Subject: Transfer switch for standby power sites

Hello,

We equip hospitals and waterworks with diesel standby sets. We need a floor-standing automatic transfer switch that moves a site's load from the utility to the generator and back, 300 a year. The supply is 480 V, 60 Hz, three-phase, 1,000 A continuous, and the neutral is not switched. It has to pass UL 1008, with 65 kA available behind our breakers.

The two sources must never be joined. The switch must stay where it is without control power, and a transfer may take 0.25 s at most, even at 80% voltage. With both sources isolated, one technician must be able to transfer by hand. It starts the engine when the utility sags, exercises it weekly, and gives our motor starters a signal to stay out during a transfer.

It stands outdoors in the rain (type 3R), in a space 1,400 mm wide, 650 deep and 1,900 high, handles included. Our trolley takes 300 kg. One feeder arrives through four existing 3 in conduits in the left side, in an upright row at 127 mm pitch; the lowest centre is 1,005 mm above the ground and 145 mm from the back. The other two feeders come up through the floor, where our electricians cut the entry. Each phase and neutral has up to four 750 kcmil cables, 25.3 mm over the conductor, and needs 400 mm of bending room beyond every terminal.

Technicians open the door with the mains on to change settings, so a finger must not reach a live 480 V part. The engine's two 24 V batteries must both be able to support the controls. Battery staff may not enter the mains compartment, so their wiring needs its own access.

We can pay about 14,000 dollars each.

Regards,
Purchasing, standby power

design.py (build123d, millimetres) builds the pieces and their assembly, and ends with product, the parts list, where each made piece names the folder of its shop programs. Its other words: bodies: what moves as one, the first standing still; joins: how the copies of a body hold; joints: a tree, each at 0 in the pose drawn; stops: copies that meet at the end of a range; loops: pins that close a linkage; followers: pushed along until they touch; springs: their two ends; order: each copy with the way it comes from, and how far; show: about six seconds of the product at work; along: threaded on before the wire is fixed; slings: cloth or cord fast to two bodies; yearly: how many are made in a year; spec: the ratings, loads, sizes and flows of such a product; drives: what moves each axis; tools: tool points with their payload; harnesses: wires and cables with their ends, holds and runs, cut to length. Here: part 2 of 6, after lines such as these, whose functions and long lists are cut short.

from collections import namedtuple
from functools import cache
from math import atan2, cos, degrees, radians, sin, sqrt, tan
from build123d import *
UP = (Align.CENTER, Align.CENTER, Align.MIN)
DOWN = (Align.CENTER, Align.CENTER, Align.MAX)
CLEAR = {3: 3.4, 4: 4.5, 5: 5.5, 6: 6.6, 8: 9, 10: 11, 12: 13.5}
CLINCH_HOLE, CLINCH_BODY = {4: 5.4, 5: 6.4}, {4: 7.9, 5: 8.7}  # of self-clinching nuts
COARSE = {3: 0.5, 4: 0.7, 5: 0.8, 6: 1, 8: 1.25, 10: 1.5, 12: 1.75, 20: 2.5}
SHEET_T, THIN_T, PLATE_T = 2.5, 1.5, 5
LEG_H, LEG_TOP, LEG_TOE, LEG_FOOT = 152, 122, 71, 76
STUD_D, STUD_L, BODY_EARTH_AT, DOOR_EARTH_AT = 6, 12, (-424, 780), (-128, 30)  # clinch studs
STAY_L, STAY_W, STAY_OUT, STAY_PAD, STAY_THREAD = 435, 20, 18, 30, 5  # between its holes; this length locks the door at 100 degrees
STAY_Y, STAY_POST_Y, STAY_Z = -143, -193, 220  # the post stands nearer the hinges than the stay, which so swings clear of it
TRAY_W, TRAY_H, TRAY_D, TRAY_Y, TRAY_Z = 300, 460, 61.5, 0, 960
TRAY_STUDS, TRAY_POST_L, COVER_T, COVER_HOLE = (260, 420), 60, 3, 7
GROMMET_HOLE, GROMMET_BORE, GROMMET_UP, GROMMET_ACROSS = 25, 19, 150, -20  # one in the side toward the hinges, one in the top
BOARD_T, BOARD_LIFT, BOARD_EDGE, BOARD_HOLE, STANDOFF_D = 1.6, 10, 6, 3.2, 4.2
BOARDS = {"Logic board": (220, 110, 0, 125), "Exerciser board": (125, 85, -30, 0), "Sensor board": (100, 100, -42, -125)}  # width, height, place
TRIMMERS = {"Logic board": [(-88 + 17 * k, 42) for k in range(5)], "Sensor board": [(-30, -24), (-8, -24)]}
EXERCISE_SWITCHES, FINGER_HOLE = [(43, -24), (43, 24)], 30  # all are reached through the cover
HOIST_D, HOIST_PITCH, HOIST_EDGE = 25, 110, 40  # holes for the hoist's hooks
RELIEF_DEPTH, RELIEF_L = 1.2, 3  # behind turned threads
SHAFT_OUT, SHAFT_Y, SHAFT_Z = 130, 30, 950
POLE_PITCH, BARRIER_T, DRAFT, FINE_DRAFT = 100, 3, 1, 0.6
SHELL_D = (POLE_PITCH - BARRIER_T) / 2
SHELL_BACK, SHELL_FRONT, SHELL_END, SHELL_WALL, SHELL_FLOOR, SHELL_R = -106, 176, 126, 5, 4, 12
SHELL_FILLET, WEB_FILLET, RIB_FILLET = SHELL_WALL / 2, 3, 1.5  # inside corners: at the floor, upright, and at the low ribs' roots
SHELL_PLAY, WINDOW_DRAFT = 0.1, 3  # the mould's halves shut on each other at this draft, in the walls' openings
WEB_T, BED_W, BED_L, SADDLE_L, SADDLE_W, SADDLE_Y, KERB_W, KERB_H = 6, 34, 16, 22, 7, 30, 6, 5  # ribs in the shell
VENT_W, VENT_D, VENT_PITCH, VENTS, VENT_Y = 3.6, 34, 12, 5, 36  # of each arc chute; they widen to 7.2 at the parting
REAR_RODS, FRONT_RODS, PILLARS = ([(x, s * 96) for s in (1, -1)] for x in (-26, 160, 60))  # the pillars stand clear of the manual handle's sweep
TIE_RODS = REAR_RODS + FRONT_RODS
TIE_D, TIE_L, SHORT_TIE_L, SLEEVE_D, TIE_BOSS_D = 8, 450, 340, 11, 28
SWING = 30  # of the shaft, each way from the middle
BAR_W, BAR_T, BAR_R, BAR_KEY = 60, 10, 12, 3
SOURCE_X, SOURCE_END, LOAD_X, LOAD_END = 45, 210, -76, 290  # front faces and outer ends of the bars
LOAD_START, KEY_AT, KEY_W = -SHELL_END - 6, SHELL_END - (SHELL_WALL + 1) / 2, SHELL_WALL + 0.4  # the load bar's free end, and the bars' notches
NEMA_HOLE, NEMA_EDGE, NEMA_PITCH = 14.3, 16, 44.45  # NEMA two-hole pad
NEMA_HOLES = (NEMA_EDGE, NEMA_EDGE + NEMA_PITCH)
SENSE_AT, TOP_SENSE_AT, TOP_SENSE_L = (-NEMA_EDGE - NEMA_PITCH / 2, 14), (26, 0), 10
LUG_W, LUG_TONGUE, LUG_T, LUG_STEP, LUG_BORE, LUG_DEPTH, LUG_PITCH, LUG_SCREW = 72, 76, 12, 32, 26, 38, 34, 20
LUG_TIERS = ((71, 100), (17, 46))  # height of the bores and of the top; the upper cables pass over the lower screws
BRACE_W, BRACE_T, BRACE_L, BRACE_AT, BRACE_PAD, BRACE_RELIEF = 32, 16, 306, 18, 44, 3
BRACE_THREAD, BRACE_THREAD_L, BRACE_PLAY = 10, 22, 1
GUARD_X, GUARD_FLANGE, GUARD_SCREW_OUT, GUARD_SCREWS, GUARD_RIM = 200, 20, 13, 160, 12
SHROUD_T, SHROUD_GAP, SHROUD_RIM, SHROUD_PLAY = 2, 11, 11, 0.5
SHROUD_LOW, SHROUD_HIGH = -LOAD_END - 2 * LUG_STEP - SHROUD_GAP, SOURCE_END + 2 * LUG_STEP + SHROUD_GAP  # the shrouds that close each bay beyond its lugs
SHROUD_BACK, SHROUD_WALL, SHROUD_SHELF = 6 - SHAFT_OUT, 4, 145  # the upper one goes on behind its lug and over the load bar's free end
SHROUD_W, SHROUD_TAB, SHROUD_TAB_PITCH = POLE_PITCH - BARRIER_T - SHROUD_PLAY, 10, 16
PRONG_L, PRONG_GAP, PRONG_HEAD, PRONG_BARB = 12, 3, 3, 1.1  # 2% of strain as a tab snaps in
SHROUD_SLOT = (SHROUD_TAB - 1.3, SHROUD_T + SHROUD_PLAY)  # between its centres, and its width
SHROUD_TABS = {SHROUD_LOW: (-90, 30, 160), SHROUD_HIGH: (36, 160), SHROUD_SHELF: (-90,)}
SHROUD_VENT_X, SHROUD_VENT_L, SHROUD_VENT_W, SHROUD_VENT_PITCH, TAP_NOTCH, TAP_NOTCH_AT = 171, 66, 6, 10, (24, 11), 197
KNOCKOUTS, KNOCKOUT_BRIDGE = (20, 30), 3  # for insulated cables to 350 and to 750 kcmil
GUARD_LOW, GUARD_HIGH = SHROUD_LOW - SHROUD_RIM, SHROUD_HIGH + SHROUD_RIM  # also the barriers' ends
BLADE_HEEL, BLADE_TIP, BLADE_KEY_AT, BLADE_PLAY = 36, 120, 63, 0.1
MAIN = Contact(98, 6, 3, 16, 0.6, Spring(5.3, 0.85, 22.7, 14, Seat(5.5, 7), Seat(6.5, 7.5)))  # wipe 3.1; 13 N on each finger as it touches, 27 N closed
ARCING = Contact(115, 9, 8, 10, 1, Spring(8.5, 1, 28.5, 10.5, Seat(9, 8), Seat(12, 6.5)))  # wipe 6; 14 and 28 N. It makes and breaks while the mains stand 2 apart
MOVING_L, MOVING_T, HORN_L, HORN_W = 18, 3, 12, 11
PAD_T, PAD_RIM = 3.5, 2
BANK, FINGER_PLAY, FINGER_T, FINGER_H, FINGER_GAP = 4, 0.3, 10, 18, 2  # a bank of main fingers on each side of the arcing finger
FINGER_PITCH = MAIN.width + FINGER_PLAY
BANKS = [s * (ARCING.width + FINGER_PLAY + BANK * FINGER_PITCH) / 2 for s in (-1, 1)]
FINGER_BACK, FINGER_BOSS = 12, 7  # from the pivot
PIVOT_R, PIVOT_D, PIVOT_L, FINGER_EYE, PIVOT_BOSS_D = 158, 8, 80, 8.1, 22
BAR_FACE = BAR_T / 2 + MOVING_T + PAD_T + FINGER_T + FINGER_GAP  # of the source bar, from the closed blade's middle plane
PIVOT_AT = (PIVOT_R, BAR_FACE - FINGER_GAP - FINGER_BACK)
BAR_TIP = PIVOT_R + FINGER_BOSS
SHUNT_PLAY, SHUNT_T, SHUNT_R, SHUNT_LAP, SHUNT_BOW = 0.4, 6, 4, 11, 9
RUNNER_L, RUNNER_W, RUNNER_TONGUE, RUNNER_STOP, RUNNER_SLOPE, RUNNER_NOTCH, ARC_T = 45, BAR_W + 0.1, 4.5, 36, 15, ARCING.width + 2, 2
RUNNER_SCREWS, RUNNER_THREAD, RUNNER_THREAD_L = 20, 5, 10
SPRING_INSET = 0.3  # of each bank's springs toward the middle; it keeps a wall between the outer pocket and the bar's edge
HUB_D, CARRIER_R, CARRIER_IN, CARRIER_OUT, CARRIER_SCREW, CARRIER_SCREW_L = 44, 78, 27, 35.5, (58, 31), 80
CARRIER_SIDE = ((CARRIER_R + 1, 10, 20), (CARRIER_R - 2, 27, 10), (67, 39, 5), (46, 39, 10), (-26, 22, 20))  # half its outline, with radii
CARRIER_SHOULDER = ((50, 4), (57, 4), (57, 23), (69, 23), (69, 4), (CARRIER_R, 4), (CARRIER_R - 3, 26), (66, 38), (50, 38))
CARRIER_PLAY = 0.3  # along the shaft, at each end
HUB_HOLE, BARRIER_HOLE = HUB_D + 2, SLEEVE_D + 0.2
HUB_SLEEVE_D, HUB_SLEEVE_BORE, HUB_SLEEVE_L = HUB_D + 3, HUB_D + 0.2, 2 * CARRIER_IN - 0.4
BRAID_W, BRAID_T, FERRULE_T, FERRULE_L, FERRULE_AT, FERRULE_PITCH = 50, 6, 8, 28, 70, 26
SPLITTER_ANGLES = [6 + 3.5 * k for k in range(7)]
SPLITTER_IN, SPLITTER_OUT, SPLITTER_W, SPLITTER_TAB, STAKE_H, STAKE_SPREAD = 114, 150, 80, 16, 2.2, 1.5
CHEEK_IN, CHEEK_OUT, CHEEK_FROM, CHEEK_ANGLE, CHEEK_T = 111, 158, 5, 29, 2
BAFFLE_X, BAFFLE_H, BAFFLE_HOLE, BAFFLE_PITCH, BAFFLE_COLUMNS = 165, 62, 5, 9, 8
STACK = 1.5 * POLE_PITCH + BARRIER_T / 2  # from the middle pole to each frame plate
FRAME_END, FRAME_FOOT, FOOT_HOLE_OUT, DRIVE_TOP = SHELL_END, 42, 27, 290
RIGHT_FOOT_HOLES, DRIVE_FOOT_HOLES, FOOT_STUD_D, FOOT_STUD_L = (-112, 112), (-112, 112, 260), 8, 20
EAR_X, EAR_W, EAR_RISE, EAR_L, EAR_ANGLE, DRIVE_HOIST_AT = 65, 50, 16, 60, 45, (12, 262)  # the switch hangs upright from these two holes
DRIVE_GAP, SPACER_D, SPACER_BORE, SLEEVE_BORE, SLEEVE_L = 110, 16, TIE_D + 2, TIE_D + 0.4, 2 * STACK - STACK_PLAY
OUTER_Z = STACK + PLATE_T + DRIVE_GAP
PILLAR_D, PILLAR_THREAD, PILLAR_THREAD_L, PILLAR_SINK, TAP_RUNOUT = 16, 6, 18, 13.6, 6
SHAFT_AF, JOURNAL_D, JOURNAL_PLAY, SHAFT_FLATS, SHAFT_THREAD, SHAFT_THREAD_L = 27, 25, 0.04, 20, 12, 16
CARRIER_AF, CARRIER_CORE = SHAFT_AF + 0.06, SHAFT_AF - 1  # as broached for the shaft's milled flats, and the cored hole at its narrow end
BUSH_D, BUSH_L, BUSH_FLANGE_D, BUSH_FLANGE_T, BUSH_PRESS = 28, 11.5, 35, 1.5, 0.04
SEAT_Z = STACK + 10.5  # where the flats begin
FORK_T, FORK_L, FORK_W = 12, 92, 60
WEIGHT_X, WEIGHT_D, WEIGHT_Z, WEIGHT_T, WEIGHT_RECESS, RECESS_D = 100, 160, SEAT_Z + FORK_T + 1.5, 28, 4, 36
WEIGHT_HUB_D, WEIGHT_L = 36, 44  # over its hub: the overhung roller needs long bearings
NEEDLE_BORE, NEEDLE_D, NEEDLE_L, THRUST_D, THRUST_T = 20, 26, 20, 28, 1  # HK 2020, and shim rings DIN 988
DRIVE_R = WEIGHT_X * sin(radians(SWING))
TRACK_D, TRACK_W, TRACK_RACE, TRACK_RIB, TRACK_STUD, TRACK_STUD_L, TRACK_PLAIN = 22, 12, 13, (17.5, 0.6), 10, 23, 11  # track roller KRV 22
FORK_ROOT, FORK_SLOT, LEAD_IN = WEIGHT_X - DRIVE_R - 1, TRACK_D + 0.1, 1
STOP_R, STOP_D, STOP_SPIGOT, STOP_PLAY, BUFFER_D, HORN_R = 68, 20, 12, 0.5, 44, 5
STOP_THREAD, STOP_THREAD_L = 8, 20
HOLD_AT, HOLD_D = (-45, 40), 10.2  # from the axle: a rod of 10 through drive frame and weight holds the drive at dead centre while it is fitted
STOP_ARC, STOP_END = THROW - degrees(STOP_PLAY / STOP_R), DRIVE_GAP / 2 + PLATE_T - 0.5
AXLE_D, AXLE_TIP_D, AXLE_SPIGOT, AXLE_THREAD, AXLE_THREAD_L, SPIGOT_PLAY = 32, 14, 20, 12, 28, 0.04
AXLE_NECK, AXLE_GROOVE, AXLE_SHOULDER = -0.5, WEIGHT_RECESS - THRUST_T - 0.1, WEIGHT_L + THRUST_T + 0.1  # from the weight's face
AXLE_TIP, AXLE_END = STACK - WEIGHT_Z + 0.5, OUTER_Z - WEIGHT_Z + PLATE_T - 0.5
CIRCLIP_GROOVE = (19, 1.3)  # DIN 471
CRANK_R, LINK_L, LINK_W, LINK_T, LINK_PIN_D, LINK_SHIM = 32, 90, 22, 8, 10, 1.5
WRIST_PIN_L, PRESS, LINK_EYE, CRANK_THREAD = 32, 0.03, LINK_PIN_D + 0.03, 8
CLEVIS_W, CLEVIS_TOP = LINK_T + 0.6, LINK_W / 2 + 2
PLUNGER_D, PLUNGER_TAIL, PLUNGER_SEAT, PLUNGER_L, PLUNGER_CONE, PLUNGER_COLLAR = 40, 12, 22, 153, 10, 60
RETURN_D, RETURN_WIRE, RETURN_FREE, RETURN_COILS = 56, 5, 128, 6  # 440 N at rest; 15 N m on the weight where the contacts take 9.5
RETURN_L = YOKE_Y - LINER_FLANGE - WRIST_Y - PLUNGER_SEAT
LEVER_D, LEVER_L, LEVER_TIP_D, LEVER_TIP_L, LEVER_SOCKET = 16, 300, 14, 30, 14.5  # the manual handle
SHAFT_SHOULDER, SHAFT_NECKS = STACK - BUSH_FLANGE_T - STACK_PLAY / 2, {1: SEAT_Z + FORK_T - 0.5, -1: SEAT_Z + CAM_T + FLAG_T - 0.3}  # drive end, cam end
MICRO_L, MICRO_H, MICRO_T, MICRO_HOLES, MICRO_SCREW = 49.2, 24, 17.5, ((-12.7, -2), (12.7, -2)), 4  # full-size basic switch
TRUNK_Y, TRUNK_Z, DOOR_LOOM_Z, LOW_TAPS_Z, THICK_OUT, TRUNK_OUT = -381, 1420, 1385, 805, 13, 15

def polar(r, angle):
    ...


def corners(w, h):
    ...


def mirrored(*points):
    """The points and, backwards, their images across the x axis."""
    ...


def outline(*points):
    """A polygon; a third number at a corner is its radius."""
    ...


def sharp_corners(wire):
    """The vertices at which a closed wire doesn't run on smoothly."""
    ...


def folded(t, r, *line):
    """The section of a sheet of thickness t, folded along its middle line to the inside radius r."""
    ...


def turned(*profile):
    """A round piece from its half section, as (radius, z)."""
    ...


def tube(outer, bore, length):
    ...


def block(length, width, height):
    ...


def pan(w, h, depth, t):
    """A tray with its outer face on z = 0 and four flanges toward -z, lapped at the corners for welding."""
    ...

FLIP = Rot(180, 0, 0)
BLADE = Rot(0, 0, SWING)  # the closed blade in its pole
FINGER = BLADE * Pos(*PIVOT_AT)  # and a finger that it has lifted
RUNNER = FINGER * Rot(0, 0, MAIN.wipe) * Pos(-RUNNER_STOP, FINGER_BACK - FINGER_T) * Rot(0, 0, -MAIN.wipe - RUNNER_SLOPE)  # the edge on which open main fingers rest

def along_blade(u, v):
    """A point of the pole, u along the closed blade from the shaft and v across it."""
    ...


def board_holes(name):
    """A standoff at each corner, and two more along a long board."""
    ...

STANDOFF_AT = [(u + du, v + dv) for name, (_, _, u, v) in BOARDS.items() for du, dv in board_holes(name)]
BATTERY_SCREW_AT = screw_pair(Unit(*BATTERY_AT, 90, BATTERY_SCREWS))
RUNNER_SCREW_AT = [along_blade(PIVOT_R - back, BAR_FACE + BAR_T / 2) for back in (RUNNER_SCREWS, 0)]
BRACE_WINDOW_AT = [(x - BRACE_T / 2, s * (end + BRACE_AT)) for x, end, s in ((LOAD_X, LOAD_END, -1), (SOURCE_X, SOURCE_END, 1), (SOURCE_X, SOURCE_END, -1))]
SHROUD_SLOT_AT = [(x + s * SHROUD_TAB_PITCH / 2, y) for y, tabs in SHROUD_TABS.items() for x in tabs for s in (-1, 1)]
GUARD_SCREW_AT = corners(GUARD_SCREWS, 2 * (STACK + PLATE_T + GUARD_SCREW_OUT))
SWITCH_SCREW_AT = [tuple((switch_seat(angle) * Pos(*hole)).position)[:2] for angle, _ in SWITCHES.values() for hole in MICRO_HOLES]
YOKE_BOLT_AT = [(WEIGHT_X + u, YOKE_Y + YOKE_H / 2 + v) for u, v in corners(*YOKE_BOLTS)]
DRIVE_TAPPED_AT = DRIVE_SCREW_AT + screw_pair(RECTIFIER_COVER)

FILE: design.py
def make_door_stay():
    """It lies along the shut door; its far end is screwed to the post to lock the door open."""
    with BuildPart() as stay:
        with BuildSketch():
            SlotCenterPoint((STAY_L / 2, 0), (0, 0), STAY_W)
            with Locations((0, 0), (STAY_L, 0)):
                Circle(CLEAR[STAY_THREAD] / 2, mode=Mode.SUBTRACT)
        extrude(amount=PLATE_T)
    return stay.part


def make_stay_plate():
    """Its front edge is welded to the door, and the stay lies on it at z = 0."""
    with BuildPart() as plate:
        with BuildSketch():
            with Locations((STAY_OUT, 0)):
                Rectangle(STAY_OUT + STAY_W / 2, STAY_PAD, align=(Align.MAX, Align.CENTER))
            Circle(STAY_THREAD / 2, mode=Mode.SUBTRACT)  # tapped
        extrude(amount=-PLATE_T)
    return plate.part


def make_stay_post():
    """It stands on the cabinet's floor, against the back of the flange, and its top lies on z = 0."""
    half, low = STAY_W / 2, LEG_H + SHEET_T - STAY_Z
    with BuildPart() as post:
        with BuildSketch(Plane.XZ):
            add(outline((-half, low), (half - 3, low), (half, low + 3), (half, 0), (-half, 0)))  # clear of the floor's bend
        extrude(amount=half, both=True)
        Hole(STAY_THREAD / 2, 10)
        Hole((STAY_THREAD - COARSE[STAY_THREAD]) / 2, 10 + TAP_RUNOUT)
    return post.part


GROMMET_AT = [Pos((THIN_T - TRAY_W) / 2, GROMMET_UP, -TRAY_D / 2) * Rot(0, -90, 0), Pos(GROMMET_ACROSS, (TRAY_H - THIN_T) / 2, -TRAY_D / 2) * Rot(-90, 0, 0)]


def make_board_tray():
    with BuildPart() as tray:
        add(pan(TRAY_W, TRAY_H, TRAY_D, THIN_T))
        with Locations(*corners(*TRAY_STUDS), DOOR_EARTH_AT):
            Hole(STUD_D / 2)
        with Locations(*STANDOFF_AT, *BATTERY_SCREW_AT):
            Hole(STANDOFF_D / 2)
        with Locations(*GROMMET_AT):
            Hole(GROMMET_HOLE / 2, 2 * THIN_T)
    return tray.part


def over_board(name, places):
    """Places on a board, as they lie on the cover."""
    _, _, u, v = BOARDS[name]
    return [(x - u, y + v) for x, y in places]


COVER_HOLES = {COVER_HOLE: corners(*TRAY_STUDS) + [p for name, places in TRIMMERS.items() for p in over_board(name, places)],
               FINGER_HOLE: over_board("Exerciser board", EXERCISE_SWITCHES)}


def make_board_cover():
    with BuildPart() as cover:
        with BuildSketch():
            RectangleRounded(TRAY_W, TRAY_H, 5)
            for d, places in COVER_HOLES.items():
                with Locations(*places):
                    Circle(d / 2, mode=Mode.SUBTRACT)
        extrude(amount=COVER_T)
    return cover.part


def board(name):
    w, h, *_ = BOARDS[name]
    with BuildPart() as card:
        Box(w, h, BOARD_T, align=UP)
        with Locations(*board_holes(name)):
            Hole(BOARD_HOLE / 2)
    return card.part


def make_logic_board():
    return board("Logic board")


def make_exerciser_board():
    return board("Exerciser board")


def make_sensor_board():
    return board("Sensor board")


# Poles

def source_line():
    """The middle line of the upper source bar: from its tip back over the fingers, and up to the lug."""
    tip = along_blade(BAR_TIP, BAR_FACE + BAR_T / 2)
    x = SOURCE_X - BAR_T / 2
    return tip, (x, tip[1] + (x - tip[0]) * tan(radians(SWING))), (x, SOURCE_END)


def in_row(at, inset=0):
    """One for each main finger."""
    return [at * Pos(0, 0, z - s * inset + (k - (BANK - 1) / 2) * FINGER_PITCH) for s, z in zip((-1, 1), BANKS) for k in range(BANK)]


def chute_outline():
    """A cheek of the upper arc chute."""
    return outline((CHEEK_IN, CHEEK_FROM), (CHEEK_OUT, CHEEK_FROM), polar(CHEEK_OUT, CHEEK_ANGLE), polar(CHEEK_IN, CHEEK_ANGLE))


BARS_AT = [x - BAR_T / 2 for x in (SOURCE_X, LOAD_X)]
POST_AT = (SOURCE_X + BAR_R, source_line()[1][1] + (BAR_R + BAR_T / 2) * tan(radians(90 + SWING) / 2))  # in the source bar's bend


def shell_body():
    with BuildPart() as body:
        with BuildSketch():
            with Locations(((SHELL_FRONT + SHELL_BACK) / 2, 0)):
                RectangleRounded(SHELL_FRONT - SHELL_BACK, 2 * SHELL_END, SHELL_R)
        extrude(amount=-SHELL_D)
        draft(body.faces().sort_by(Axis.Z)[1:-1], Plane.XY, -DRAFT)
        fillet(body.edges().group_by(Axis.Z)[0], SHELL_FILLET + SHELL_FLOOR)
    return body.part


def shell_room():
    """The hollow of a pole shell, round the posts, bosses and webs that rise to the parting."""
    floor = Plane.XY.offset(SHELL_FLOOR - SHELL_D)
    wall = SHELL_WALL + (SHELL_D - SHELL_FLOOR) * tan(radians(DRAFT))
    with BuildPart() as room:
        with BuildSketch(floor) as plan:
            with Locations(((SHELL_FRONT + SHELL_BACK) / 2, 0)):
                RectangleRounded(SHELL_FRONT - SHELL_BACK - 2 * wall, 2 * (SHELL_END - wall), SHELL_R - wall)
            with Locations(*TIE_RODS):
                Circle(TIE_BOSS_D / 2, mode=Mode.SUBTRACT)
            with Locations(*mirrored(POST_AT)):
                Circle(BAR_R + SHELL_PLAY, mode=Mode.SUBTRACT)
            with Locations(*mirrored((POST_AT[0], SHELL_END))):  # the posts' webs
                Rectangle(WEB_T, 2 * (SHELL_END - POST_AT[1]), mode=Mode.SUBTRACT)
            with Locations((SHELL_FRONT, 0)):  # the wall between the two sources' arc chutes
                RectangleRounded(2 * (SHELL_FRONT - BLADE_TIP - 4), WEB_T, 2, mode=Mode.SUBTRACT)
            fillet(sharp_corners(plan.face().outer_wire()), WEB_FILLET)
        extrude(amount=SHELL_D - SHELL_FLOOR)
        draft(room.faces().sort_by(Axis.Z)[1:-1], floor, -DRAFT)
        fillet(room.edges().group_by(Axis.Z)[0], SHELL_FILLET)
    return room.part


def shell_ribs():
    """What stands low on the floor of a pole shell, with its roots rounded."""
    floor, height = Plane.XY.offset(SHELL_FLOOR - SHELL_D), SHELL_D - SHELL_FLOOR
    with BuildPart() as ribs:
        with BuildSketch(floor):  # beds and saddles under the bars' edges
            for x, width in zip(BARS_AT, (BED_W, SADDLE_L)):
                with Locations((x, SHELL_END - SHELL_WALL + 3 - BED_L / 2)):
                    RectangleRounded(width, BED_L, 2)
            with Locations((LOAD_X - BAR_T / 2, SADDLE_Y)):
                RectangleRounded(SADDLE_L, SADDLE_W, 2)
            mirror(about=Plane.XZ)
        extrude(amount=height - BAR_W / 2 + BAR_KEY, taper=DRAFT)
        with BuildSketch(floor) as kerbs:  # kerbs round the arc chutes, and the baffles' seats
            offset(chute_outline(), KERB_W)
            with Locations((BAFFLE_X + 2, VENT_Y)):
                Rectangle(2 * KERB_W + 2, BAFFLE_H + 2 * KERB_W)
            mirror(about=Plane.XZ)
            fillet(sharp_corners(kerbs.face().outer_wire()), 2)
        extrude(amount=KERB_H, taper=DRAFT)
        with BuildSketch(floor):  # bosses for the ends of the fingers' pivots
            with Locations(*mirrored(along_blade(*PIVOT_AT))):
                Circle(PIVOT_BOSS_D / 2)
        extrude(amount=height - RUNNER_W / 2 - ARC_T - 4 * SHELL_PLAY, taper=DRAFT)
        with BuildSketch(floor):  # the chutes' seats
            offset(chute_outline(), 2 * SHELL_PLAY, kind=Kind.INTERSECTION)
            mirror(about=Plane.XZ)
        extrude(amount=KERB_H, taper=-DRAFT, mode=Mode.SUBTRACT)
        with BuildSketch(floor):  # the floor that the roots run out on
            Rectangle(4 * SHELL_FRONT, 4 * SHELL_END)
        extrude(amount=-SHELL_FLOOR / 2)
        fillet([edge for edge in ribs.edges().filter_by(Plane.XY).group_by(Axis.Z)[1] if edge.length < 2 * SHELL_END], RIB_FILLET)
        add(shell_body(), mode=Mode.INTERSECT)
    return ribs.part


def shell_windows():
    """The vents, and the bars' ways out, whose sills key into the bars' notches. Outside the wall they are the mould's shut-offs."""
    with BuildPart() as windows:
        for places, turn, width, depth in (([(SHELL_FRONT, VENT_Y + (k - (VENTS - 1) / 2) * VENT_PITCH) for k in range(VENTS)], 0, VENT_W, VENT_D),
                                           ([(x, SHELL_END) for x in BARS_AT], 90, BAR_T + 3 * SHELL_PLAY, BAR_W / 2 - BAR_KEY)):
            with BuildSketch(Plane.XY.offset(-depth)):
                with Locations(*[Pos(*p) * Rot(0, 0, turn) * Pos(-depth * tan(radians(DRAFT)), 0) for p in places]):
                    Rectangle(SHELL_WALL + SHELL_FILLET, width, align=(Align.MAX, Align.CENTER))
                mirror(about=Plane.XZ)
            extrude(amount=depth, taper=-WINDOW_DRAFT)
    return windows.part


def make_pole_shell():
    """Half a pole housing, parted at z = 0; the other half is the same piece turned over."""
    floor, edge, play, wall = SHELL_FLOOR - SHELL_D, -BAR_W / 2, SHELL_PLAY, SHELL_END - SHELL_WALL
    with BuildPart() as shell:
        add(shell_body())
        add(shell_room(), mode=Mode.SUBTRACT)
        add(shell_ribs())
        with BuildSketch(Plane.XY.offset(floor + KERB_H)):  # the baffles' grooves
            with Locations(*mirrored((BAFFLE_X, VENT_Y))):
                Rectangle(ARC_T + 4 * play, BAFFLE_H + 6 * play)
        extrude(amount=-KERB_H, taper=DRAFT, mode=Mode.SUBTRACT)
        with BuildSketch(Plane.XY.offset(-PIVOT_L / 2 - 3 * play)):
            with Locations(*mirrored(along_blade(*PIVOT_AT))):
                Circle(PIVOT_D / 2 + 2 * play)
        extrude(amount=PIVOT_L / 2, taper=-DRAFT, mode=Mode.SUBTRACT)
        slot = BAR_T + play - 2 * edge * tan(radians(DRAFT))
        with BuildSketch():  # seats of the bars
            with Locations(*[(x, wall - BED_L / 2) for x in BARS_AT], (LOAD_X - BAR_T / 2, SADDLE_Y)):
                Rectangle(slot, BED_L)
            mirror(about=Plane.XZ)
        extrude(amount=edge, taper=DRAFT, mode=Mode.SUBTRACT)
        add(shell_windows(), mode=Mode.SUBTRACT)
        with BuildSketch():
            with Locations(*TIE_RODS):
                Circle(SLEEVE_D / 2 + 0.9)
            Circle(HUB_HOLE / 2)
        extrude(amount=-SHELL_D, taper=DRAFT, mode=Mode.SUBTRACT)
        with BuildSketch():  # the posts are cored out
            with Locations(*mirrored(POST_AT)):
                Circle(BAR_R - WEB_T)
        extrude(amount=floor, taper=DRAFT, mode=Mode.SUBTRACT)
    return shell.part


def carrier_body():
    """Parted at z = 0; two of them close round the blade, which lies along x."""
    with BuildPart() as carrier:
        with BuildSketch(Plane.XY.offset(-CARRIER_IN)):
            add(outline(*mirrored(*CARRIER_SIDE)))
        extrude(amount=CARRIER_IN - CARRIER_OUT, taper=DRAFT)
        with BuildSketch(Plane.XY.offset(-CARRIER_IN)):  # hub, and the shoulders that bear on the blade
            Circle(HUB_D / 2)
            Polygon(*CARRIER_SHOULDER, align=None)
            mirror(about=Plane.XZ)
        extrude(amount=CARRIER_IN, taper=DRAFT)
        with BuildSketch(Plane.XY.offset(-CARRIER_OUT)):
            Circle(HUB_D / 2 + 2)  # thrust collar
        extrude(amount=CARRIER_OUT - (SHELL_D - SHELL_FLOOR - CARRIER_PLAY), taper=DRAFT)
        with BuildSketch(Plane.XY.offset(-CARRIER_OUT)):
            Circle(HUB_D / 2)
        extrude(amount=CARRIER_OUT - (SHELL_D - CARRIER_PLAY), taper=DRAFT)
    return carrier.part


def carrier_moulding():
    with BuildPart() as carrier:
        add(carrier_body())
        with BuildSketch(Plane.XY.offset(-SHELL_D)):
            Circle(CARRIER_CORE / 2)
        extrude(amount=SHELL_D, taper=-FINE_DRAFT, mode=Mode.SUBTRACT)
        with BuildSketch(Plane.XY.offset(-CARRIER_OUT)):
            with Locations(*mirrored(CARRIER_SCREW)):
                Circle(CLEAR[5] / 2)
        extrude(amount=CARRIER_OUT, taper=-DRAFT, mode=Mode.SUBTRACT)
        with BuildSketch(Plane.XY.offset(-BAR_W / 2)):  # the blade's groove, with a key for its notch
            with Locations((BLADE_HEEL - 0.3, 0)):
                Rectangle(BLADE_TIP - BLADE_HEEL, BAR_T + BLADE_PLAY, align=(Align.MIN, Align.CENTER))
            with Locations((BLADE_KEY_AT, 0)):
                Rectangle(KEY_W - BLADE_PLAY, 2 * BAR_T, mode=Mode.SUBTRACT)
        extrude(amount=BAR_W / 2, taper=-FINE_DRAFT, mode=Mode.SUBTRACT)
    return carrier.part


def make_carrier_half():
    with BuildPart() as carrier:
        add(carrier_moulding())
        with BuildSketch():
            RegularPolygon(CARRIER_AF / 2, 6, major_radius=False)  # broached
        extrude(amount=-SHELL_D, mode=Mode.SUBTRACT)
    return carrier.part


def make_hub_sleeve():
    """It covers the seam between the carrier's halves, where the braid passes the earthed shaft."""
    return tube(HUB_SLEEVE_D, HUB_SLEEVE_BORE, HUB_SLEEVE_L)


def make_blade():
    """x is the radius from the shaft; the braid is brazed to its heel, and its tip is an arcing horn."""
    with BuildPart() as blade:
        with BuildSketch():
            with Locations(((BLADE_HEEL + BLADE_TIP) / 2, 0)):
                Rectangle(BLADE_TIP - BLADE_HEEL, BAR_W)
            with Locations(*mirrored((BLADE_KEY_AT, BAR_W / 2))):
                Rectangle(KEY_W, 2 * BAR_KEY, mode=Mode.SUBTRACT)
        extrude(amount=BAR_T / 2, both=True)
    return blade.part


def make_moving_pad():
    return block(MOVING_L, BAR_W, MOVING_T)


def make_moving_arc_tip():
    return block(HORN_L, HORN_W, MOVING_T)


def finger_toe(kind):
    return PIVOT_R - kind.r + max(kind.pad, kind.spring.notch.width) / 2 + PAD_RIM


def contact_finger(kind):
    """About its pivot. The spring sits in a notch over the pad; the shunt lies in a step over the pivot, where its pull has next to no lever."""
    with BuildPart() as finger:
        with BuildSketch():
            with Locations((FINGER_BOSS, FINGER_BACK)):
                Rectangle(FINGER_BOSS + finger_toe(kind), FINGER_T, align=Align.MAX)
                Rectangle(2 * FINGER_BOSS, FINGER_H, align=Align.MAX)
                Rectangle(SHUNT_LAP, SHUNT_T, align=Align.MAX, mode=Mode.SUBTRACT)
            with Locations((kind.r - PIVOT_R, FINGER_BACK)):
                Rectangle(kind.spring.notch.width, 2 * kind.spring.notch.depth, mode=Mode.SUBTRACT)
            Circle(FINGER_EYE / 2, mode=Mode.SUBTRACT)
        extrude(amount=kind.width / 2, both=True)
    return finger.part


def make_finger():
    return contact_finger(MAIN)


def make_arcing_finger():
    return contact_finger(ARCING)


def crowned_pad(kind):
    """It rolls and wipes as its finger lifts."""
    half, edge = kind.pad / 2, PAD_T - kind.crown
    with BuildPart() as pad:
        with BuildSketch():
            with BuildLine():
                Polyline((-half, edge), (-half, 0), (half, 0), (half, edge))
                ThreePointArc((half, edge), (0, PAD_T), (-half, edge))
            make_face()
        extrude(amount=kind.width / 2, both=True)
    return pad.part


def make_fixed_pad():
    return crowned_pad(MAIN)


def make_fixed_arc_tip():
    return crowned_pad(ARCING)


def make_arc_runner():
    """A channel: its floor leads the arc into the chute and stops the open fingers, and its cheeks hang their pivot from the source bar."""
    side, pole = (RUNNER_W + ARC_T) / 2, RUNNER.inverse()
    fallen = (pole * FINGER * Rot(0, 0, ARCING.wipe) * Pos(0, FINGER_BACK - FINGER_T)).position
    notch = fallen.X - fallen.Y / tan(radians(ARCING.wipe + RUNNER_SLOPE))
    with BuildPart() as runner:
        with BuildSketch(Plane.ZY.offset(-RUNNER_L)):
            add(folded(ARC_T, ARC_T, (-side, BAR_FACE + 2 * BAR_T), (-side, -ARC_T / 2), (side, -ARC_T / 2), (side, BAR_FACE + 2 * BAR_T)))
        extrude(amount=RUNNER_L - RUNNER_TONGUE)
        Box(RUNNER_TONGUE, ARC_T, RUNNER_W - 3 * ARC_T, align=(Align.MIN, Align.MAX, Align.CENTER))
        Box(2 * notch, 2 * ARC_T, RUNNER_NOTCH, mode=Mode.SUBTRACT)  # the arcing finger falls through it, onto its root
        with Locations(pole * BLADE * Pos(PIVOT_R, BAR_FACE + BAR_T + 1)):
            Box(2 * RUNNER_L, 2 * BAR_T, 2 * RUNNER_W, align=(Align.CENTER, Align.MIN, Align.CENTER), mode=Mode.SUBTRACT)
        with Locations(pole * FINGER):
            Hole(FINGER_EYE / 2)
        with Locations(*[pole * Pos(*p) for p in RUNNER_SCREW_AT]):
            Hole(CLEAR[RUNNER_THREAD] / 2)
    return runner.part


def spring_length(kind, fallen=False):
    """From the pocket in the source bar to the notch of a finger."""
    spring, fall = kind.spring, radians(fallen * kind.wipe)
    return spring.pocket.depth + FINGER_GAP + spring.notch.depth + (PIVOT_R - kind.r - spring.d / 2) * tan(fall) - (FINGER_BACK - spring.notch.depth) * (1 / cos(fall) - 1)


def contact_spring(kind, fallen=False):
    return tube(kind.spring.d, kind.spring.d - 2 * kind.spring.wire, spring_length(kind, fallen))


def make_upper_contact_spring():
    return contact_spring(MAIN)


def make_lower_contact_spring():
    return contact_spring(MAIN, fallen=True)


def make_upper_arcing_spring():
    return contact_spring(ARCING)


def make_lower_arcing_spring():
    return contact_spring(ARCING, fallen=True)


SPRING_SEATS = {MAIN: in_row(BLADE * Pos(MAIN.r, BAR_FACE + MAIN.spring.pocket.depth), SPRING_INSET),
                ARCING: [BLADE * Pos(ARCING.r, BAR_FACE + ARCING.spring.pocket.depth)]}  # the floors of the bar's pockets

def make_source_bar():
    """The current runs out along it and back through the fingers, so a fault presses them onto the blade."""
    with BuildPart() as bar:
        with BuildSketch():
            add(folded(BAR_T, BAR_R, *source_line()))
        extrude(amount=BAR_W / 2, both=True)
        with BuildSketch(Plane.YZ.offset(SOURCE_X)):
            with Locations(*[(SOURCE_END - u, 0) for u in NEMA_HOLES]):
                Circle(NEMA_HOLE / 2)
            with Locations(*mirrored((KEY_AT, BAR_W / 2))):
                Rectangle(KEY_W, 2 * BAR_KEY)
        extrude(amount=-BAR_T, mode=Mode.SUBTRACT)
        for kind, seats in SPRING_SEATS.items():
            with Locations(*[at * Rot(90, 0, 0) for at in seats]):
                Cylinder(kind.spring.pocket.width / 2, kind.spring.pocket.depth, align=UP, mode=Mode.SUBTRACT)
        with Locations(*[(*p, s * BAR_W / 2) for p in RUNNER_SCREW_AT for s in (-1, 1)]):
            Hole(RUNNER_THREAD / 2, RUNNER_THREAD_L)
            Hole((RUNNER_THREAD - COARSE[RUNNER_THREAD]) / 2, RUNNER_THREAD_L + TAP_RUNOUT / 2)
    return bar.part


def make_load_bar():
    """x runs down to the lug, and the front face lies on z = 0."""
    with BuildPart() as bar:
        with BuildSketch():
            with Locations(((LOAD_END + LOAD_START) / 2, 0)):
                Rectangle(LOAD_END - LOAD_START, BAR_W)
            with Locations(*corners(2 * KEY_AT, BAR_W)):
                Rectangle(KEY_W, 2 * BAR_KEY, mode=Mode.SUBTRACT)
            with Locations(*corners(2 * FERRULE_AT, FERRULE_PITCH)):
                Circle(CLEAR[8] / 2, mode=Mode.SUBTRACT)
            with Locations(*[(LOAD_END - u, 0) for u in NEMA_HOLES]):
                Circle(NEMA_HOLE / 2, mode=Mode.SUBTRACT)
        extrude(amount=-BAR_T)
    return bar.part


def splitter_outline(staked):
    """x is the radius from the shaft; the blade's tip passes through the notch, whose vee draws the arc in. Staking spreads the tabs over the cheeks."""
    half, tab, out = SPLITTER_W / 2, (SPLITTER_IN + SPLITTER_OUT) / 2, SPLITTER_W / 2 + CHEEK_T
    notch, horn = BAR_W / 2 + 3, BLADE_TIP + 3
    near, far = tab - SPLITTER_TAB / 2, tab + SPLITTER_TAB / 2
    if staked:
        head = [(far, out), (far + STAKE_SPREAD, out), (far + STAKE_SPREAD, out + STAKE_H), (near - STAKE_SPREAD, out + STAKE_H), (near - STAKE_SPREAD, out), (near, out)]
    else:
        head = [(x, out + STAKE_H * (1 + 2 * STAKE_SPREAD / SPLITTER_TAB), 1) for x in (far, near)]
    return mirrored((SPLITTER_OUT, half, 1), (far, half), *head, (near, half), (SPLITTER_IN, half, 1), (SPLITTER_IN, notch, 2), (horn, notch, 2), (horn + 10, 0, 4))


def make_splitter_plate(staked=True):
    with BuildPart() as plate:
        with BuildSketch():
            add(outline(*splitter_outline(staked)))
        extrude(amount=ARC_T / 2, both=True)
    return plate.part


def make_chute_cheek():
    with BuildPart() as cheek:
        with BuildSketch():
            add(chute_outline())
            with Locations(*[Rot(0, 0, a) * Pos((SPLITTER_IN + SPLITTER_OUT) / 2, 0) for a in SPLITTER_ANGLES]):
                RectangleRounded(SPLITTER_TAB + 1, ARC_T + 0.2, 0.8, mode=Mode.SUBTRACT)
        extrude(amount=CHEEK_T / 2, both=True)
    return cheek.part


def make_vent_baffle():
    with BuildPart() as baffle:
        with BuildSketch():
            Rectangle(2 * (SHELL_D - SHELL_FLOOR) - 0.5, BAFFLE_H)
            with GridLocations(BAFFLE_PITCH, VENT_PITCH, BAFFLE_COLUMNS, VENTS - 1):
                Circle(BAFFLE_HOLE / 2, mode=Mode.SUBTRACT)  # the rows lie between the shell's slots
        extrude(amount=ARC_T / 2, both=True)
    return baffle.part


def make_barrier():
    back, source, waist = SHROUD_BACK, SOURCE_X - 45, SHELL_END + 30
    with BuildPart() as barrier:
        with BuildSketch():
            add(outline(*[(x, y, 8) for x, y in ((back, GUARD_LOW), (GUARD_X, GUARD_LOW), (GUARD_X, GUARD_HIGH), (source, GUARD_HIGH), (source, waist), (back, waist))]))
            Circle(HUB_HOLE / 2, mode=Mode.SUBTRACT)
            with Locations(*TIE_RODS):
                Circle(BARRIER_HOLE / 2, mode=Mode.SUBTRACT)
            with Locations(*BRACE_WINDOW_AT):
                RectangleRounded(BRACE_T + 2 * BRACE_PLAY, BRACE_W + 2 * BRACE_PLAY, 2.8, mode=Mode.SUBTRACT)
            with Locations(*SHROUD_SLOT_AT):
                SlotCenterToCenter(*SHROUD_SLOT, mode=Mode.SUBTRACT)
            with Locations((-SHAFT_OUT, LOW_TAPS_Z - SHAFT_Z)):
                SlotOverall(2 * THICK_OUT, TAP_NOTCH[1], mode=Mode.SUBTRACT)  # the lower lugs' control wires pass under it
        extrude(amount=BARRIER_T / 2, both=True)
    return barrier.part


def snap_tab():
    """Two barbed prongs, out along x from a shroud's edge."""
    side, neck = SHROUD_TAB / 2, BARRIER_T + SHROUD_PLAY / 2 + 0.1
    with BuildSketch() as tab:
        add(outline(*mirrored((-PRONG_L - 1, -side), (neck, -side), (neck, -side - PRONG_BARB), (neck + PRONG_HEAD, SHROUD_PLAY - side))))
        SlotOverall(2 * PRONG_L, PRONG_GAP, mode=Mode.SUBTRACT)
    return tab.sketch


def lug_shroud(bars, *line):
    """It closes a bay from the guard back along the line; its tabs snap into both barriers, beside their neighbours', and tie the free ends together.
    The installer snips out a knockout for each cable, and arc gas leaves by the slots in front of the lugs."""
    end = line[0][1]
    edges = [Plane((x + s * SHROUD_TAB_PITCH / 2, y, s * SHROUD_W / 2), x_dir=(0, 0, s), z_dir=(0, 1, 0)) for y in {y for _, y in line} for x in SHROUD_TABS[y] for s in (-1, 1)]
    with BuildPart() as shroud:
        with BuildSketch():
            add(folded(SHROUD_T, SHROUD_T, (GUARD_X - SHROUD_PLAY, end), *line))
        extrude(amount=SHROUD_W / 2, both=True)
        with BuildSketch(*edges):
            Rectangle(2 * PRONG_L, SHROUD_TAB + 2 * PRONG_GAP)  # frees the prongs
            with Locations((0, -SHROUD_TAB_PITCH)):
                Rectangle(2 * PRONG_HEAD + 1, SHROUD_TAB_PITCH + 1)  # room for the neighbour's barbs
        extrude(amount=SHROUD_T, both=True, mode=Mode.SUBTRACT)
        with BuildSketch(*edges):
            add(snap_tab())
        extrude(amount=SHROUD_T / 2, both=True)
        with BuildSketch(Plane.XZ.offset(-end)):
            with Locations(*[(x + bore, 0) for x in bars for bore, _ in LUG_TIERS]), GridLocations(0, LUG_PITCH, 1, 2):
                for d, turn in zip(reversed(KNOCKOUTS), (0, 90)):
                    Circle(d / 2)
                    Circle(d / 2 - SHROUD_T, mode=Mode.SUBTRACT)
                    Rectangle(d + 1, KNOCKOUT_BRIDGE, rotation=turn, mode=Mode.SUBTRACT)
            with Locations((SHROUD_VENT_X, 0)), GridLocations(SHROUD_VENT_PITCH, 0, VENTS, 1):
                SlotOverall(SHROUD_VENT_L, SHROUD_VENT_W, rotation=90)
        extrude(amount=SHROUD_T, both=True, mode=Mode.SUBTRACT)
    return shroud.part


def make_lower_shroud():
    return lug_shroud((LOAD_X, SOURCE_X), (SHROUD_BACK, SHROUD_LOW))


def make_upper_shroud():
    length, depth = TAP_NOTCH
    with BuildPart() as shroud:
        add(lug_shroud([SOURCE_X], (SHROUD_WALL, SHROUD_HIGH), (SHROUD_WALL, SHROUD_SHELF), (SHROUD_BACK, SHROUD_SHELF)))
        with Locations((SHROUD_WALL, TAP_NOTCH_AT, SHROUD_W / 2)):
            Box(2 * SHROUD_T, length, 2 * depth, mode=Mode.SUBTRACT)  # for the lug's control wire
    return shroud.part


def make_lug_brace():
    """It ties three lugs together against the 6 kN of a fault. They stand on its pads at z = 0; the reliefs between lengthen the creepage."""
    with BuildPart() as brace:
        with Locations((0, 0, -BRACE_RELIEF)):
            Box(BRACE_W, BRACE_L, BRACE_T - BRACE_RELIEF, align=DOWN)
        with GridLocations(0, POLE_PITCH, 1, 3):
            Box(BRACE_W, BRACE_PAD, BRACE_RELIEF, align=DOWN)
            Hole(CLEAR[BRACE_THREAD] / 2)
    return brace.part


def make_pole_guard():
    """It lies on the barriers' front edges, turns the arc gas up and down between them, and keeps hands from the lugs; x points up."""
    with BuildPart() as guard:
        with BuildSketch():
            with Locations(((GUARD_LOW + GUARD_HIGH) / 2, 0)):
                RectangleRounded(GUARD_HIGH - GUARD_LOW, 2 * (STACK + PLATE_T + GUARD_FLANGE), 8)
            with Locations(*GUARD_SCREW_AT):
                Circle(CLEAR[4] / 2, mode=Mode.SUBTRACT)
        extrude(amount=BARRIER_T)
    return guard.part


def make_guard_bracket():
    """It lies on a frame plate at z = 0, under the nuts of the front tie rods."""
    (x, y), half = FRONT_RODS[0], SHEET_T / 2
    with BuildPart() as bracket:
        with BuildSketch(Plane.XZ):
            add(folded(SHEET_T, SHEET_T, (x - GUARD_RIM, half), (GUARD_X - half, half), (GUARD_X - half, GUARD_FLANGE)))
        extrude(amount=y + GUARD_RIM, both=True)
        with Locations(*mirrored((GUARD_X, GUARD_SCREWS / 2 + 2 * GUARD_RIM))):  # room for a socket on its way to the feet
            Box(6 * SHEET_T, 2 * GUARD_RIM, 2 * GUARD_FLANGE, mode=Mode.SUBTRACT)
        with Locations(*FRONT_RODS):
            Hole(CLEAR[TIE_D] / 2)
        with Locations(Pos(GUARD_X, 0, GUARD_SCREW_OUT) * Rot(0, 90, 0)), GridLocations(0, GUARD_SCREWS, 1, 2):
            Hole(CLINCH_HOLE[4] / 2)
    return bracket.part


def lug_section():
    """The extrusion, as (x, z, radius)."""
    (_, high), (_, low) = LUG_TIERS
    return [(-LUG_TONGUE, 0, 1), (2 * LUG_STEP, 0, 2), (2 * LUG_STEP, low, 3), (LUG_STEP, low, 1), (LUG_STEP, high, 3), (0, high, 3), (0, LUG_T, 1), (-LUG_TONGUE, LUG_T, 1)]


def make_lug():
    """NEMA two-hole tongue on z = 0, and two tiers of two cables beyond the bar's end at x = 0."""
    with BuildPart() as lug:
        with BuildSketch(Plane.XZ):
            add(outline(*lug_section()))
        extrude(amount=LUG_W / 2, both=True)
        for tier, (bore, top) in enumerate(LUG_TIERS):
            with BuildSketch(Plane.YZ.offset((tier + 1) * LUG_STEP)):
                with Locations((-LUG_PITCH / 2, bore), (LUG_PITCH / 2, bore)):
                    Circle(LUG_BORE / 2)
            extrude(amount=-LUG_DEPTH, mode=Mode.SUBTRACT)
            with Locations(*[((tier + 0.5) * LUG_STEP, s * LUG_PITCH / 2, top) for s in (-1, 1)]):
                Cylinder(LUG_SCREW / 2, top - bore, align=DOWN, mode=Mode.SUBTRACT)
        with Locations(*[(-u, 0) for u in NEMA_HOLES]):
            Hole(NEMA_HOLE / 2)
        with Locations(SENSE_AT):
            Hole(2)  # M4, for a control wire
        for at, d, length in (((*TOP_SENSE_AT, LUG_TIERS[0][1]), 4, TOP_SENSE_L), ((BRACE_AT, 0, 0), BRACE_THREAD, BRACE_THREAD_L)):
            with Locations(at):  # for a control wire where the tongue is covered, and for the brace
                Hole(d / 2, length)
                Hole((d - COARSE[d]) / 2, length + TAP_RUNOUT / 2)
    return lug.part


# Frame, shaft and drive

def frame_plate(top, rods, foot_holes):
    """A plate from z = 0 to its thickness whose foot, folded toward +z, stands on the panel."""
    back = PLATE_T / 2 - SHAFT_OUT
    with BuildPart() as plate:
        with BuildSketch(Plane.XZ.offset(FRAME_END)):
            add(folded(PLATE_T, PLATE_T, (back, FRAME_FOOT), (back, PLATE_T / 2), (SHELL_FRONT, PLATE_T / 2)))
        extrude(amount=-FRAME_END - top)
        with Locations(*rods):
            Hole(TIE_D / 2 + 0.1)
        with Locations(*[Pos(back, v, FOOT_HOLE_OUT) * Rot(0, 90, 0) for v in foot_holes]):
            Hole(CLEAR[8] / 2 + 0.5)
    return plate.part


def make_end_frame():
    """The right plate, drawn turned over."""
    knee, (rise, out) = -FRAME_END - EAR_RISE, polar(EAR_L, EAR_ANGLE)
    with BuildPart() as plate:
        add(frame_plate(FRAME_END, TIE_RODS, RIGHT_FOOT_HOLES))
        fillet(plate.edges().filter_by(Axis.Z).group_by(Axis.X)[-1], SHELL_R)
        with BuildSketch(Plane.YZ.offset(EAR_X)):  # the hoist's ear leans away from the barrier
            add(folded(PLATE_T, PLATE_T, (-FRAME_END, PLATE_T / 2), (knee, PLATE_T / 2), (knee - rise, PLATE_T / 2 + out)))
        extrude(amount=EAR_W / 2, both=True)
        with Locations(Pos(EAR_X, knee, PLATE_T / 2) * Rot(-EAR_ANGLE, 0, 0) * Pos(0, EAR_W / 2 - EAR_L)):
            Hole(HOIST_D / 2, PLATE_T)
        Hole(BUSH_D / 2)
        with Locations(*[(x, -y) for x, y in SWITCH_SCREW_AT]):
            Hole(MICRO_SCREW / 2)
    return plate.part


def make_middle_frame():
    with BuildPart() as plate:
        with BuildSketch():
            with Locations(((SHELL_FRONT + SHELL_BACK) / 2, 0)):
                RectangleRounded(SHELL_FRONT - SHELL_BACK, 2 * FRAME_END, SHELL_R)
        extrude(amount=PLATE_T)
        Hole(BUSH_D / 2)
        with Locations(*TIE_RODS):
            Hole(TIE_D / 2 + 0.1)
        with Locations((WEIGHT_X, 0)):
            Hole(AXLE_TIP_D / 2)
        with Locations((WEIGHT_X, -STOP_R)):
            Hole(STOP_SPIGOT / 2)
        with Locations(*[Pos(*p) * FLIP for p in PILLARS]):
            CounterSinkHole(CLEAR[PILLAR_THREAD] / 2, PILLAR_SINK / 2, counter_sink_angle=90)  # the barrier lies on this face
    return plate.part


def make_drive_frame():
    with BuildPart() as plate:
        add(frame_plate(DRIVE_TOP, REAR_RODS, DRIVE_FOOT_HOLES))
        fillet(plate.edges().filter_by(Axis.Z).group_by(Axis.X)[-1], SHELL_R)
        for d, places in ((AXLE_SPIGOT, [(WEIGHT_X, 0)]), (STOP_SPIGOT, [(WEIGHT_X, -STOP_R)]), (CLEAR[PILLAR_THREAD], PILLARS), (CLEAR[8], YOKE_BOLT_AT), (4, DRIVE_TAPPED_AT),
                          (HOIST_D, [DRIVE_HOIST_AT]), (HOLD_D, [(WEIGHT_X + HOLD_AT[0], HOLD_AT[1])])):
            with Locations(*places):
                Hole(d / 2)
    return plate.part


def make_spacer():
    return tube(SPACER_D, SPACER_BORE, DRIVE_GAP)


def make_pillar():
    with BuildPart() as pillar:
        Cylinder(PILLAR_D / 2, DRIVE_GAP, align=UP)
        with Locations((0, 0, 0), (0, 0, DRIVE_GAP)):
            Hole(PILLAR_THREAD / 2, PILLAR_THREAD_L)
            Hole((PILLAR_THREAD - COARSE[PILLAR_THREAD]) / 2, PILLAR_THREAD_L + TAP_RUNOUT)
    return pillar.part


def make_rod_sleeve():
    return tube(SLEEVE_D, SLEEVE_BORE, SLEEVE_L)


def shaft_seat(play):
    """The square on the journal that carries fork, cam and flag; the contacts' 80 N m press its edges with 93 MPa."""
    with BuildSketch() as seat:
        Circle((JOURNAL_D + play) / 2)
        Rectangle(SHAFT_FLATS + play, SHAFT_FLATS + play, mode=Mode.INTERSECT)
    return seat.sketch


def shaft_blank():
    journal, thread = (JOURNAL_D - JOURNAL_PLAY) / 2, SHAFT_THREAD / 2
    with BuildPart() as shaft:
        with BuildSketch():
            RegularPolygon(SHAFT_AF / 2, 6, major_radius=False)
        extrude(amount=SHAFT_SHOULDER, both=True)
        for side, neck in SHAFT_NECKS.items():
            end, root = neck + SHAFT_THREAD_L, thread - RELIEF_DEPTH
            profile = [(0, SHAFT_SHOULDER), (journal, SHAFT_SHOULDER), (journal, neck - 0.5), (journal - 0.5, neck), (root, neck), (root, neck + RELIEF_L), (thread, neck + RELIEF_L),
                       (thread, end - 1), (thread - 1, end), (0, end)]
            add(turned(*[(r, side * z) for r, z in profile]))
    return shaft.part


def make_shaft():
    with BuildPart() as shaft:
        add(shaft_blank())
        for side, neck in SHAFT_NECKS.items():
            with Locations((0, 0, side * (SEAT_Z + neck) / 2)), PolarLocations((SHAFT_FLATS - JOURNAL_PLAY + 4) / 2, 4):
                Box(4, JOURNAL_D, neck - SEAT_Z, mode=Mode.SUBTRACT)
    return shaft.part


def make_fork(stock=0):
    """stock: what the blank keeps in its seat and slot."""
    with BuildPart() as fork:
        with BuildSketch():
            Rectangle(FORK_L, FORK_W, align=(Align.MIN, Align.CENTER))
            Circle(FORK_L, mode=Mode.INTERSECT)  # the tines swing past the weight's axle
            fillet(vertices().filter_by(lambda v: v.X > 1 and abs(v.Y) > FORK_SLOT), 4)
            Circle(FORK_W / 2)
            add(shaft_seat(-stock), mode=Mode.SUBTRACT)
            SlotCenterPoint((FORK_L, 0), (FORK_ROOT, 0), FORK_SLOT - stock, mode=Mode.SUBTRACT)
        extrude(amount=FORK_T)
        if not stock:
            top = fork.edges().group_by(Axis.Z)[-1]
            chamfer([edge for edge in top if edge.center().X > JOURNAL_D and abs(edge.center().Y) < FORK_SLOT / 2 + 0.1], LEAD_IN)  # the roller enters from this side
    return fork.part


def weight_blank():
    r, bore, recess, hub = WEIGHT_D / 2, NEEDLE_D / 2, RECESS_D / 2, WEIGHT_HUB_D / 2
    return turned((recess + 0.5, 0), (r - 1, 0), (r, 1), (r, WEIGHT_T - 1), (r - 1, WEIGHT_T),
                  (hub, WEIGHT_T, 1), (hub, WEIGHT_L - 1), (hub - 1, WEIGHT_L), (bore + 0.5, WEIGHT_L), (bore, WEIGHT_L - 0.5),
                  (bore, WEIGHT_RECESS + 0.5), (bore + 0.5, WEIGHT_RECESS), (recess, WEIGHT_RECESS), (recess, 0.5))


def weight_outline():
    """The ends of the gap in the rim are the stop faces; their horns are rounded, to spare the buffer."""
    with BuildSketch() as shape:
        Circle(WEIGHT_D / 2 + STOP_PLAY)
        SlotArc(Edge.make_circle(STOP_R, start_angle=270 - STOP_ARC, end_angle=270 + STOP_ARC), BUFFER_D + 2 * STOP_PLAY, mode=Mode.SUBTRACT)
        fillet(vertices().filter_by(lambda v: v.Y < -1 and Vector(v).length > WEIGHT_D / 2), HORN_R)
    return shape.sketch


def make_weight():
    """At dead centre the crank points along +y, the track roller along -x and the handle's socket along +x."""
    with BuildPart() as weight:
        add(weight_blank())
        with BuildSketch():
            add(weight_outline())
        extrude(amount=WEIGHT_L, mode=Mode.INTERSECT)
        with Locations((-DRIVE_R, 0)):
            Hole(TRACK_STUD / 2)  # reamed for the stud's plain part, and tapped behind it
        with Locations((0, CRANK_R)):
            Hole(CRANK_THREAD / 2)
        with Locations(HOLD_AT):
            Hole(HOLD_D / 2)
        with Locations(Pos(WEIGHT_D / 2, 0, WEIGHT_T / 2) * Rot(0, 90, 0)):
            Hole(LEVER_SOCKET / 2, LEVER_TIP_L)
    return weight.part


def make_axle(stock=0):
    """z = 0 is the weight's face toward the fork. The spigot is bolted into the drive frame, and the tip rests in the middle frame. stock: for grinding the needles' race."""
    journal, spigot, plate = NEEDLE_BORE / 2 + stock, (AXLE_SPIGOT - SPIGOT_PLAY) / 2, OUTER_Z - WEIGHT_Z
    tip, root, groove = (AXLE_TIP_D - SPIGOT_PLAY) / 2, CIRCLIP_GROOVE[0] / 2, AXLE_GROOVE - CIRCLIP_GROOVE[1]
    with BuildPart() as axle:
        add(turned((0, AXLE_TIP), (tip - LEAD_IN, AXLE_TIP), (tip, AXLE_TIP + LEAD_IN), (tip, AXLE_NECK, 1), (root, AXLE_NECK), (journal, AXLE_NECK + journal - root),
                   (journal, groove), (root, groove), (root, AXLE_GROOVE), (journal, AXLE_GROOVE),
                   (journal, AXLE_SHOULDER), (AXLE_D / 2, AXLE_SHOULDER), (AXLE_D / 2, plate), (spigot, plate), (spigot, AXLE_END - 0.5), (spigot - 0.5, AXLE_END), (0, AXLE_END)))
        with Locations((0, 0, AXLE_END)):
            Hole(AXLE_THREAD / 2, AXLE_THREAD_L)
            Hole(5.1, AXLE_THREAD_L + TAP_RUNOUT)
    return axle.part


def make_stop_pin():
    """Bolted to the drive frame, so that it bears the return spring's 15 N m with the drive on the bench too."""
    spigot = (STOP_SPIGOT - SPIGOT_PLAY) / 2
    with BuildPart() as pin:
        add(turned(*mirrored((0, STOP_END), (spigot - LEAD_IN, STOP_END), (spigot, STOP_END - LEAD_IN), (spigot, DRIVE_GAP / 2), (STOP_D / 2, DRIVE_GAP / 2))))
        with Locations((0, 0, STOP_END)):
            Hole(STOP_THREAD / 2, STOP_THREAD_L)
            Hole((STOP_THREAD - COARSE[STOP_THREAD]) / 2, STOP_THREAD_L + TAP_RUNOUT)
    return pin.part


def make_stop_buffer():
    """It takes the weight's blow of 5 to 12 J in 11 cm3. Butyl gives little back, as 3.5 J would part the contacts again, and stays soft in frost."""
    return tube(BUFFER_D, STOP_D, DRIVE_GAP)


def make_link():
    with BuildPart() as link:
        with BuildSketch():
            SlotCenterPoint((LINK_L / 2, 0), (0, 0), LINK_W)
            with Locations((0, 0), (LINK_L, 0)):
                Circle(LINK_EYE / 2, mode=Mode.SUBTRACT)
        extrude(amount=LINK_T / 2, both=True)
    return link.part


def plunger_blank():
    r, collar = PLUNGER_D / 2, PLUNGER_COLLAR / 2
    return turned((0, -PLUNGER_TAIL), (r - 1, -PLUNGER_TAIL), (r, 1 - PLUNGER_TAIL), (r, PLUNGER_SEAT - 5), (collar, PLUNGER_SEAT - 5), (collar, PLUNGER_SEAT), (r, PLUNGER_SEAT),
                  (r, PLUNGER_L - PLUNGER_CONE), (r - PLUNGER_CONE, PLUNGER_L), (0, PLUNGER_L))


def make_plunger():
    """z = 0 is the wrist pin, which lies along y."""
    with BuildPart() as plunger:
        add(plunger_blank())
        with Locations((0, 0, CLEVIS_TOP)):
            Box(PLUNGER_D, CLEVIS_W, 3 * PLUNGER_TAIL, align=DOWN, mode=Mode.SUBTRACT)
        with Locations(Rot(90, 0, 0)):
            Hole((LINK_PIN_D - PRESS) / 2)
    return plunger.part


def make_return_spring():
    return tube(RETURN_D, RETURN_D - 2 * RETURN_WIRE, RETURN_L)
